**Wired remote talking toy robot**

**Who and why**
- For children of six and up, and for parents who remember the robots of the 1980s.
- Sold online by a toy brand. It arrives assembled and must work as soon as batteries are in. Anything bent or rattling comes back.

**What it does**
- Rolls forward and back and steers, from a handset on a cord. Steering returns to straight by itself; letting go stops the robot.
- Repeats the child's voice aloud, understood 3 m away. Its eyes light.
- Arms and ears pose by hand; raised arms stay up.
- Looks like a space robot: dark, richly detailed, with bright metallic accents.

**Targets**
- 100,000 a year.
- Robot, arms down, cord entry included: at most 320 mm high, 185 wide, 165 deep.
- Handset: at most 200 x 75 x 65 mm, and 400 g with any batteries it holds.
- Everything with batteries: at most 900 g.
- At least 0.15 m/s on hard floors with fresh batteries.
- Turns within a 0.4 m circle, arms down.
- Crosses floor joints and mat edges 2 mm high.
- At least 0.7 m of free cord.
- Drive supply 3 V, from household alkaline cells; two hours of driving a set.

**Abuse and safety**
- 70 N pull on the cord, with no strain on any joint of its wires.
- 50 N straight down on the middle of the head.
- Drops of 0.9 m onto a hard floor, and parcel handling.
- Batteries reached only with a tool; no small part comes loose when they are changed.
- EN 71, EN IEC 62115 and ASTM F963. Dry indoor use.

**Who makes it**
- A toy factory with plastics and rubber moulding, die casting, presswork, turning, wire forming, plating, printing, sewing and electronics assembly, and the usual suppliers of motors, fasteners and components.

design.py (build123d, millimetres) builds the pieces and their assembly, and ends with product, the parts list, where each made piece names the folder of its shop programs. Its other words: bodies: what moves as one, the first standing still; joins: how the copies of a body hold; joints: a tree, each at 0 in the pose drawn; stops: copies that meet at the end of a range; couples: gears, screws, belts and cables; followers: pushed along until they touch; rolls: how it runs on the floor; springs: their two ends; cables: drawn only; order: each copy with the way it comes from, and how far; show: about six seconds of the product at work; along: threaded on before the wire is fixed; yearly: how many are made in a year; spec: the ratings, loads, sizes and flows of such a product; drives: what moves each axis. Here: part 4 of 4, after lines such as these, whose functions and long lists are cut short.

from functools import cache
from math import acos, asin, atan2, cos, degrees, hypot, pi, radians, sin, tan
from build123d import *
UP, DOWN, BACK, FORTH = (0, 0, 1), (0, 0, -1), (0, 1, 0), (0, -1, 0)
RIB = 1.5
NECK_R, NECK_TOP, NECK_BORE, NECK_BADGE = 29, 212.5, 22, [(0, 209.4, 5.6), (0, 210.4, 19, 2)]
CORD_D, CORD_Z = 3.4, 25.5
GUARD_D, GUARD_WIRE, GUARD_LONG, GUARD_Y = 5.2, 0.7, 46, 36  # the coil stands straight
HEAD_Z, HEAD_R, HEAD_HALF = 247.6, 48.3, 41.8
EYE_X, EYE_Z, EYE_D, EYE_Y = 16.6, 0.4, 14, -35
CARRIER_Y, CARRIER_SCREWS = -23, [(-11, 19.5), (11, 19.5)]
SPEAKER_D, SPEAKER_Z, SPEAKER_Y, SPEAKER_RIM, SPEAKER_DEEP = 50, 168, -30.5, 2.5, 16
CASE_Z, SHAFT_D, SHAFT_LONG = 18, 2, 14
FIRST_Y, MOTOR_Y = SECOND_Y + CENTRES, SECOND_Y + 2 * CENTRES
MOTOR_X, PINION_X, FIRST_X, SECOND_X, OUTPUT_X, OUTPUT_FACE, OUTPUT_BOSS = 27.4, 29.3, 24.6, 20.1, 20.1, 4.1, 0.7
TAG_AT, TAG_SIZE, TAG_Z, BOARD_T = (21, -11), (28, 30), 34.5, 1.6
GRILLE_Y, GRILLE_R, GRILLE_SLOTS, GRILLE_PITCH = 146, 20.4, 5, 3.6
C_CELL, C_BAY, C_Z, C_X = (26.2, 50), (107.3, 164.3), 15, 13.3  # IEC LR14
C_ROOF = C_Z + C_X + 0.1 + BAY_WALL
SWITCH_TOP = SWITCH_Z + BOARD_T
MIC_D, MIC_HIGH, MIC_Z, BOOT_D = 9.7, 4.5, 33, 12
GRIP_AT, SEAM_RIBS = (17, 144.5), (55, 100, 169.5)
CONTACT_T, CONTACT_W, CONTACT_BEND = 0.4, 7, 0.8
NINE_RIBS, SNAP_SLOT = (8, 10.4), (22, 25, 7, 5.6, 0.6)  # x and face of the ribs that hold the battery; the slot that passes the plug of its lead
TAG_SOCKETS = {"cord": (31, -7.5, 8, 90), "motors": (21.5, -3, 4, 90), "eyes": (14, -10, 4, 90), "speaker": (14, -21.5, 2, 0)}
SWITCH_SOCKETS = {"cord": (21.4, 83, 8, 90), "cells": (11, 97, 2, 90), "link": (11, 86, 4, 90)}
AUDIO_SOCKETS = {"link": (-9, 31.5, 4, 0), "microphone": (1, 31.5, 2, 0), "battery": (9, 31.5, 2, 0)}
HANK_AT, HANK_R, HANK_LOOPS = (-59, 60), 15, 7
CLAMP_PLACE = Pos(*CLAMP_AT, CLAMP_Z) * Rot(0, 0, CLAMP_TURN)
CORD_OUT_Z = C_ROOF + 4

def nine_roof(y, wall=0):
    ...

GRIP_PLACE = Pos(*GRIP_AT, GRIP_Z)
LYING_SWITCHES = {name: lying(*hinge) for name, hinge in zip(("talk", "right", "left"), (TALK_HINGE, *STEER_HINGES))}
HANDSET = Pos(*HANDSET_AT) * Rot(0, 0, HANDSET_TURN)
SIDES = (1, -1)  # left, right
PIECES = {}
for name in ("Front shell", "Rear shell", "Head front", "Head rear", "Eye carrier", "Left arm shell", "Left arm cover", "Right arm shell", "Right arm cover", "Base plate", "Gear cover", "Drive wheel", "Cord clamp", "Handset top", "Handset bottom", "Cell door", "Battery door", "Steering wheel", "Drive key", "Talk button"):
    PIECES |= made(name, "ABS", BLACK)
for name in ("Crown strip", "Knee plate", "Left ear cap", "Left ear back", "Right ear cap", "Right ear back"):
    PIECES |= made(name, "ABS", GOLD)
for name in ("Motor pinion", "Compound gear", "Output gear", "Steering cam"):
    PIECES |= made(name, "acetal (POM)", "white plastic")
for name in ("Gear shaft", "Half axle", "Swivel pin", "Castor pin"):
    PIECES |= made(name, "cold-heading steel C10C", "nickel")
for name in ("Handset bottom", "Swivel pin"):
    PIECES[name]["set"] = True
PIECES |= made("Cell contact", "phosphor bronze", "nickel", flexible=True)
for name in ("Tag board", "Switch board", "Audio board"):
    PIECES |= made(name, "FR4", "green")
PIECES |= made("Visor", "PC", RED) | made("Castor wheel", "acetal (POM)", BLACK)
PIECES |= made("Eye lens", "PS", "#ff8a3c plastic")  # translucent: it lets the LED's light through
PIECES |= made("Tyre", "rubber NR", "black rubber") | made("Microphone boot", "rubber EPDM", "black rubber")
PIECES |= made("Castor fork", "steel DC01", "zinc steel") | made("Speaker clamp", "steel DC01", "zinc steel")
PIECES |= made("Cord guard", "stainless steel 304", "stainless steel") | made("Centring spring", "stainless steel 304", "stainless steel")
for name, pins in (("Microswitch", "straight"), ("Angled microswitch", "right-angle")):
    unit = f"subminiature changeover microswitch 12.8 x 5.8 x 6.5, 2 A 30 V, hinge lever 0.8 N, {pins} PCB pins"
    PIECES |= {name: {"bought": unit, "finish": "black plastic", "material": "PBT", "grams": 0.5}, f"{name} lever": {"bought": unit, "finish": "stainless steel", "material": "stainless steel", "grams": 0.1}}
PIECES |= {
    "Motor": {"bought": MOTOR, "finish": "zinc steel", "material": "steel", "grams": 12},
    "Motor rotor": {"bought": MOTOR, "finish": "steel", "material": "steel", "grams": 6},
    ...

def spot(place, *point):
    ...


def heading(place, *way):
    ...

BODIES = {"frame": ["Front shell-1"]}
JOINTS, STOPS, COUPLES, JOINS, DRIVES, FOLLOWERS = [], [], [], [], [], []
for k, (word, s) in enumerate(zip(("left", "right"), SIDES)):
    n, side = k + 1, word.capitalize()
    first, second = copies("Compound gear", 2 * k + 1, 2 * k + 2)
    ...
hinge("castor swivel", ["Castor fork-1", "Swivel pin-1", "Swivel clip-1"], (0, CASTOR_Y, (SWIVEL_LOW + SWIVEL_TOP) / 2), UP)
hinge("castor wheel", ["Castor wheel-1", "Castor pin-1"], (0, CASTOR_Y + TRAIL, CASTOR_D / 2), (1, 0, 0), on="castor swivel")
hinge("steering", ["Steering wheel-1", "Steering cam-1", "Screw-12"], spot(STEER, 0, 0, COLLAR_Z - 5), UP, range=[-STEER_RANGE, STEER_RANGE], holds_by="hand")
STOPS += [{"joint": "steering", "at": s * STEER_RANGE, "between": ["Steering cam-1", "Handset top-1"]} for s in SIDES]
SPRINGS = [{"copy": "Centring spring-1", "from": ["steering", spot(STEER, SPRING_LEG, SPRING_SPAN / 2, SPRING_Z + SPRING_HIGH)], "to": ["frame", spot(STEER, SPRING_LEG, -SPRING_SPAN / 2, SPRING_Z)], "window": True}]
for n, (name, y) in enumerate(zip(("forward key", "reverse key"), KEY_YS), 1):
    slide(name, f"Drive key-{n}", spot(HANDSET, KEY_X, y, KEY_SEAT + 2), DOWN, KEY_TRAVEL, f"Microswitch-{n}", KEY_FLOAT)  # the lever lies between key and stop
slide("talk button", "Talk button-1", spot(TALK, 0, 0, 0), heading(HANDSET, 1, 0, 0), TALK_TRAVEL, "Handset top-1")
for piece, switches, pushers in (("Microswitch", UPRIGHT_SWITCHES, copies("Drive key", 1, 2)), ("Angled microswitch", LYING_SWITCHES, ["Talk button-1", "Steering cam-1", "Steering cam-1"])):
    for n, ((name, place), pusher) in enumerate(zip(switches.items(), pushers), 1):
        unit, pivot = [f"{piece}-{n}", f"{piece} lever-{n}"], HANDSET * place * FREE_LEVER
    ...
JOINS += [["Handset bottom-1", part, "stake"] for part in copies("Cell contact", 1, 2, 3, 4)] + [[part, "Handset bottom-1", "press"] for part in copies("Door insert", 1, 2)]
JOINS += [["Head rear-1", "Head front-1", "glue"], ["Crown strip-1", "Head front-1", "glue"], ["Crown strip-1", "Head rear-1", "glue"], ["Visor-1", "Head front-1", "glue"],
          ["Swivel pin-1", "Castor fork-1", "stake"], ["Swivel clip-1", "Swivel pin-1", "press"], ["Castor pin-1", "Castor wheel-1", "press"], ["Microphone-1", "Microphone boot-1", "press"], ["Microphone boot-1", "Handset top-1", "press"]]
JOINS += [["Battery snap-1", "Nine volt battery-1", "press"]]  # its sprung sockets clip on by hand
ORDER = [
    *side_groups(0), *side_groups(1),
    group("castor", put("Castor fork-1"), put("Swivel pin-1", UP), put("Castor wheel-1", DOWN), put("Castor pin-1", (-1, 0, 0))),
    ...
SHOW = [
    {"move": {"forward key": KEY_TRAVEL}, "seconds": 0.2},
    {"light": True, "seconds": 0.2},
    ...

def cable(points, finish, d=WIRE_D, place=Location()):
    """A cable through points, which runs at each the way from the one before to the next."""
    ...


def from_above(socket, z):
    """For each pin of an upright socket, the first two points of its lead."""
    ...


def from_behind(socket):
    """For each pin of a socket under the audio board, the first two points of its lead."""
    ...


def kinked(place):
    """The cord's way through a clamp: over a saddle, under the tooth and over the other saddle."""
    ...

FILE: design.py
def main_cord():
    (x, y), (u, v, *_), (tag_x, tag_y, *_) = GRIP_AT, SWITCH_SOCKETS["cord"], TAG_SOCKETS["cord"]
    inside = [(u, v, SWITCH_TOP + 0.5), (u, v + 0.4, SWITCH_TOP + 3), (u - 0.6, v + 7, C_ROOF + 0.4), (x + 2, 105, C_ROOF + 1.7), (x + 2, 120, C_ROOF + 1.7), (x, y - 9, CORD_OUT_Z), *kinked(GRIP_PLACE), (x, y + 9, CORD_OUT_Z), (x, 168, CORD_OUT_Z), (x, 177, CORD_OUT_Z), (x, 181, CORD_OUT_Z)]
    loops = [(HANK_AT[0] + HANK_R * sin(k * pi / 3), HANK_AT[1] + k * (CORD_D + 0.3) / 6, CORD_D / 2 + HANK_R * (1 + cos(k * pi / 3))) for k in range(6 * HANK_LOOPS + 1)]
    lying = [(-116, 60, 34.5), (-92, 63, 34), *loops, (-28, 98, 30), (-9, 105, 27), (0, 94, CORD_Z), (0, GUARD_Y + GUARD_LONG, CORD_Z), (0, GUARD_Y + 4, CORD_Z), (0, GUARD_Y - 1, CORD_Z)]
    return cable([spot(HANDSET, *p) for p in inside] + lying + kinked(CLAMP_PLACE)[::-1] + [(20, 16.6, 29), (26, 13.5, 40), (29, 8, 51), (tag_x, tag_y + 5, 53), (tag_x, tag_y, TAG_TOP + 7), (tag_x, tag_y, TAG_TOP + 0.5)], "black PVC", CORD_D)


TAG_TOP = TAG_Z + BOARD_T
COLOURS = ("red PVC", "blue PVC")
# 3 V, 1 A running and 2 A at a stall: two C cells > 1.5 A resettable fuse > the two keys' microswitches, each a changeover from minus to plus.
#   The forward switch feeds each motor through a normally closed steering switch and a resettable fuse of its own, which holds 0.5 A and trips at 1 A; the reverse switch is their return.
#   Four cores of the cord take these to the tag board, which has a socket for the motors. Letting go of the keys stops the motors.
# 9 V, 80 mA: battery > 0.2 A resettable fuse on the audio board > talk switch on the switch board > amplifier and chopper.
#   The microphone has a socket on the audio board; two cores of the cord take the output to the tag board and the speaker.
#   Two cores take the fused 9 V to the eyes, in series with 270 ohm on the tag board: 18 mA, and 10 mA at 6.8 V. A transistor on the switch board lights them while either key is down.
CABLES = [main_cord()]
for k, start in enumerate(from_above(TAG_SOCKETS["motors"], TAG_TOP)):
    x, y = SIDES[k // 2] * (MOTOR_X - 22.4), MOTOR_Y + 3 * SIDES[k % 2]
    over = [(17, start[0][1] / 2 + y / 2, 49 + k), (x + 3.5, y, 45), (x + 0.6, y, 36)] if x > 0 else [(14, y, 53), (0, y, 53), (x - 2, y, 45), (x - 0.6, y, 36)]
    CABLES.append(cable([*start, *over, (x, y, CASE_Z + 13)], COLOURS[k % 2]))
for k, start in enumerate(from_above(TAG_SOCKETS["eyes"], TAG_TOP)):
    x, dx = SIDES[k // 2] * EYE_X + 1.27 * SIDES[k % 2], 1.3 * (1.5 - k)
    CABLES.append(cable([*start, (12 + dx, 0, 95), (6 + dx, 6, 170), (dx, 2, NECK_TOP), (x * 0.8, -3, HEAD_Z - 7), (x, -11, HEAD_Z + EYE_Z), (x, CARRIER_Y + RIB + 3.8, HEAD_Z + EYE_Z)], ("yellow PVC", "white PVC")[k % 2]))
for s, start in zip(SIDES[::-1], from_above(TAG_SOCKETS["speaker"], TAG_TOP)):
    CABLES.append(cable([*start, (9 + s, -14, 95), (4 * s, -10, 144), (4 * s, -16, SPEAKER_Z - 14), (4 * s, SPEAKER_Y + 8.8, SPEAKER_Z - 14)], "green PVC"))
for s, colour, start in zip(SIDES, COLOURS, from_above(SWITCH_SOCKETS["cells"], SWITCH_TOP)):
    x = -s * (C_X - 4)
    across = [(8.5, 97.5, C_ROOF + 1.4), (0, 103.5, C_ROOF + 1.9)] if s > 0 else [(10.6, 101, C_ROOF + 1.4)]
    CABLES.append(cable([*start, *across, (x + s, 109, C_ROOF + 1.9), (x, 114.5, C_ROOF + 2), (x, 119.5, C_ROOF + CONTACT_T + 0.1)], colour, place=HANDSET))
CABLES.append(cable([(-8, 152.5, C_ROOF + CONTACT_T + 0.1), (0, 154, C_ROOF + 1.2), (8, 152.5, C_ROOF + CONTACT_T + 0.1)], "white PVC", place=HANDSET))
# The link and microphone leads pass under the steering stops
for k, (start, end) in enumerate(zip(from_above(SWITCH_SOCKETS["link"], SWITCH_TOP), from_behind(AUDIO_SOCKETS["link"]))):
    x, y = 10.5 + 1.2 * k, start[0][1]
    CABLES.append(cable([*start, (x, y - 3.5, 30.5), (x, 72, 28), (x, 54, 28), (end[0][0] + 8, 47.5, 29), *end[::-1]], "grey PVC", place=HANDSET))
for s, colour, start in zip(SIDES[::-1], COLOURS, from_behind(AUDIO_SOCKETS["microphone"])):
    x = 7.6 + 0.6 * s
    CABLES.append(cable([*start, (x - 3, 46, 28), (x, 54, 27), (x, 72, 27), (x - 3, 90, 28), (x - 3, 104, C_ROOF + 0.8), (x - 3, 127, C_ROOF + 1.2), (2 * s, 139, C_ROOF + 1.3), (2 * s, GRILLE_Y, MIC_Z - 0.8)], colour, place=HANDSET))
# A loop of the 9 V lead lies beside the battery, so that the snap comes 30 mm out of the bay.
for s, colour, start in zip(SIDES, COLOURS, from_behind(AUDIO_SOCKETS["battery"])):
    x, y, off = *SNAP_SLOT[:2], 0.6 * s
    turn = [(12.5, 44 + s, 35.5), (15.4 + off, 39, 34.5), (16.4 + off, 32, 36), (x - 2, y + 2.5 + off, 36), (x + 1 + off, y, nine_roof(y) + 0.5)]
    loop = [(x + 1 + off, 19, nine_roof(19) - 1.8), (21, 11.5 + off, 32), (14, 10 + off, 31.5), (10.6, 9.4 + off, 27), (14, 8.8 + off, 22.5), (19.5, 9 + off, 22.5), (23, 12.6, 24.6 + off)]
    CABLES.append(cable([*start, *turn, *loop], colour, place=HANDSET))

product = {
    "name": "Wired remote talking toy robot",
    "yearly": 100000,
    "pieces": PIECES,
    "bodies": BODIES,
    "joins": JOINS,
    "joints": JOINTS,
    "stops": STOPS,
    "couples": COUPLES,
    "drives": DRIVES,
    "springs": SPRINGS,
    "followers": FOLLOWERS,
    "rolls": {"along": [0, -1, 0], "wheels": [["left wheel", "Tyre-1"], ["right wheel", "Tyre-2"], ["castor wheel", "Castor wheel-1"]], "driven_by": "left wheel"},  # both wheels are driven, each by its own motor
    "cables": CABLES,
    "order": ORDER,
    "show": SHOW,
    # The mass is an estimate: 460 g of robot, 180 g of handset and 175 g of batteries.
    # Volts are those of the motors; voice and eyes have 9 V of their own
    "spec": {"grams": 815, "volts": 3, "size": [None, None, 290], "loads": [{"on": "Cord clamp-1", "newtons": 70, "way": heading(CLAMP_PLACE, *BACK)}]},
}
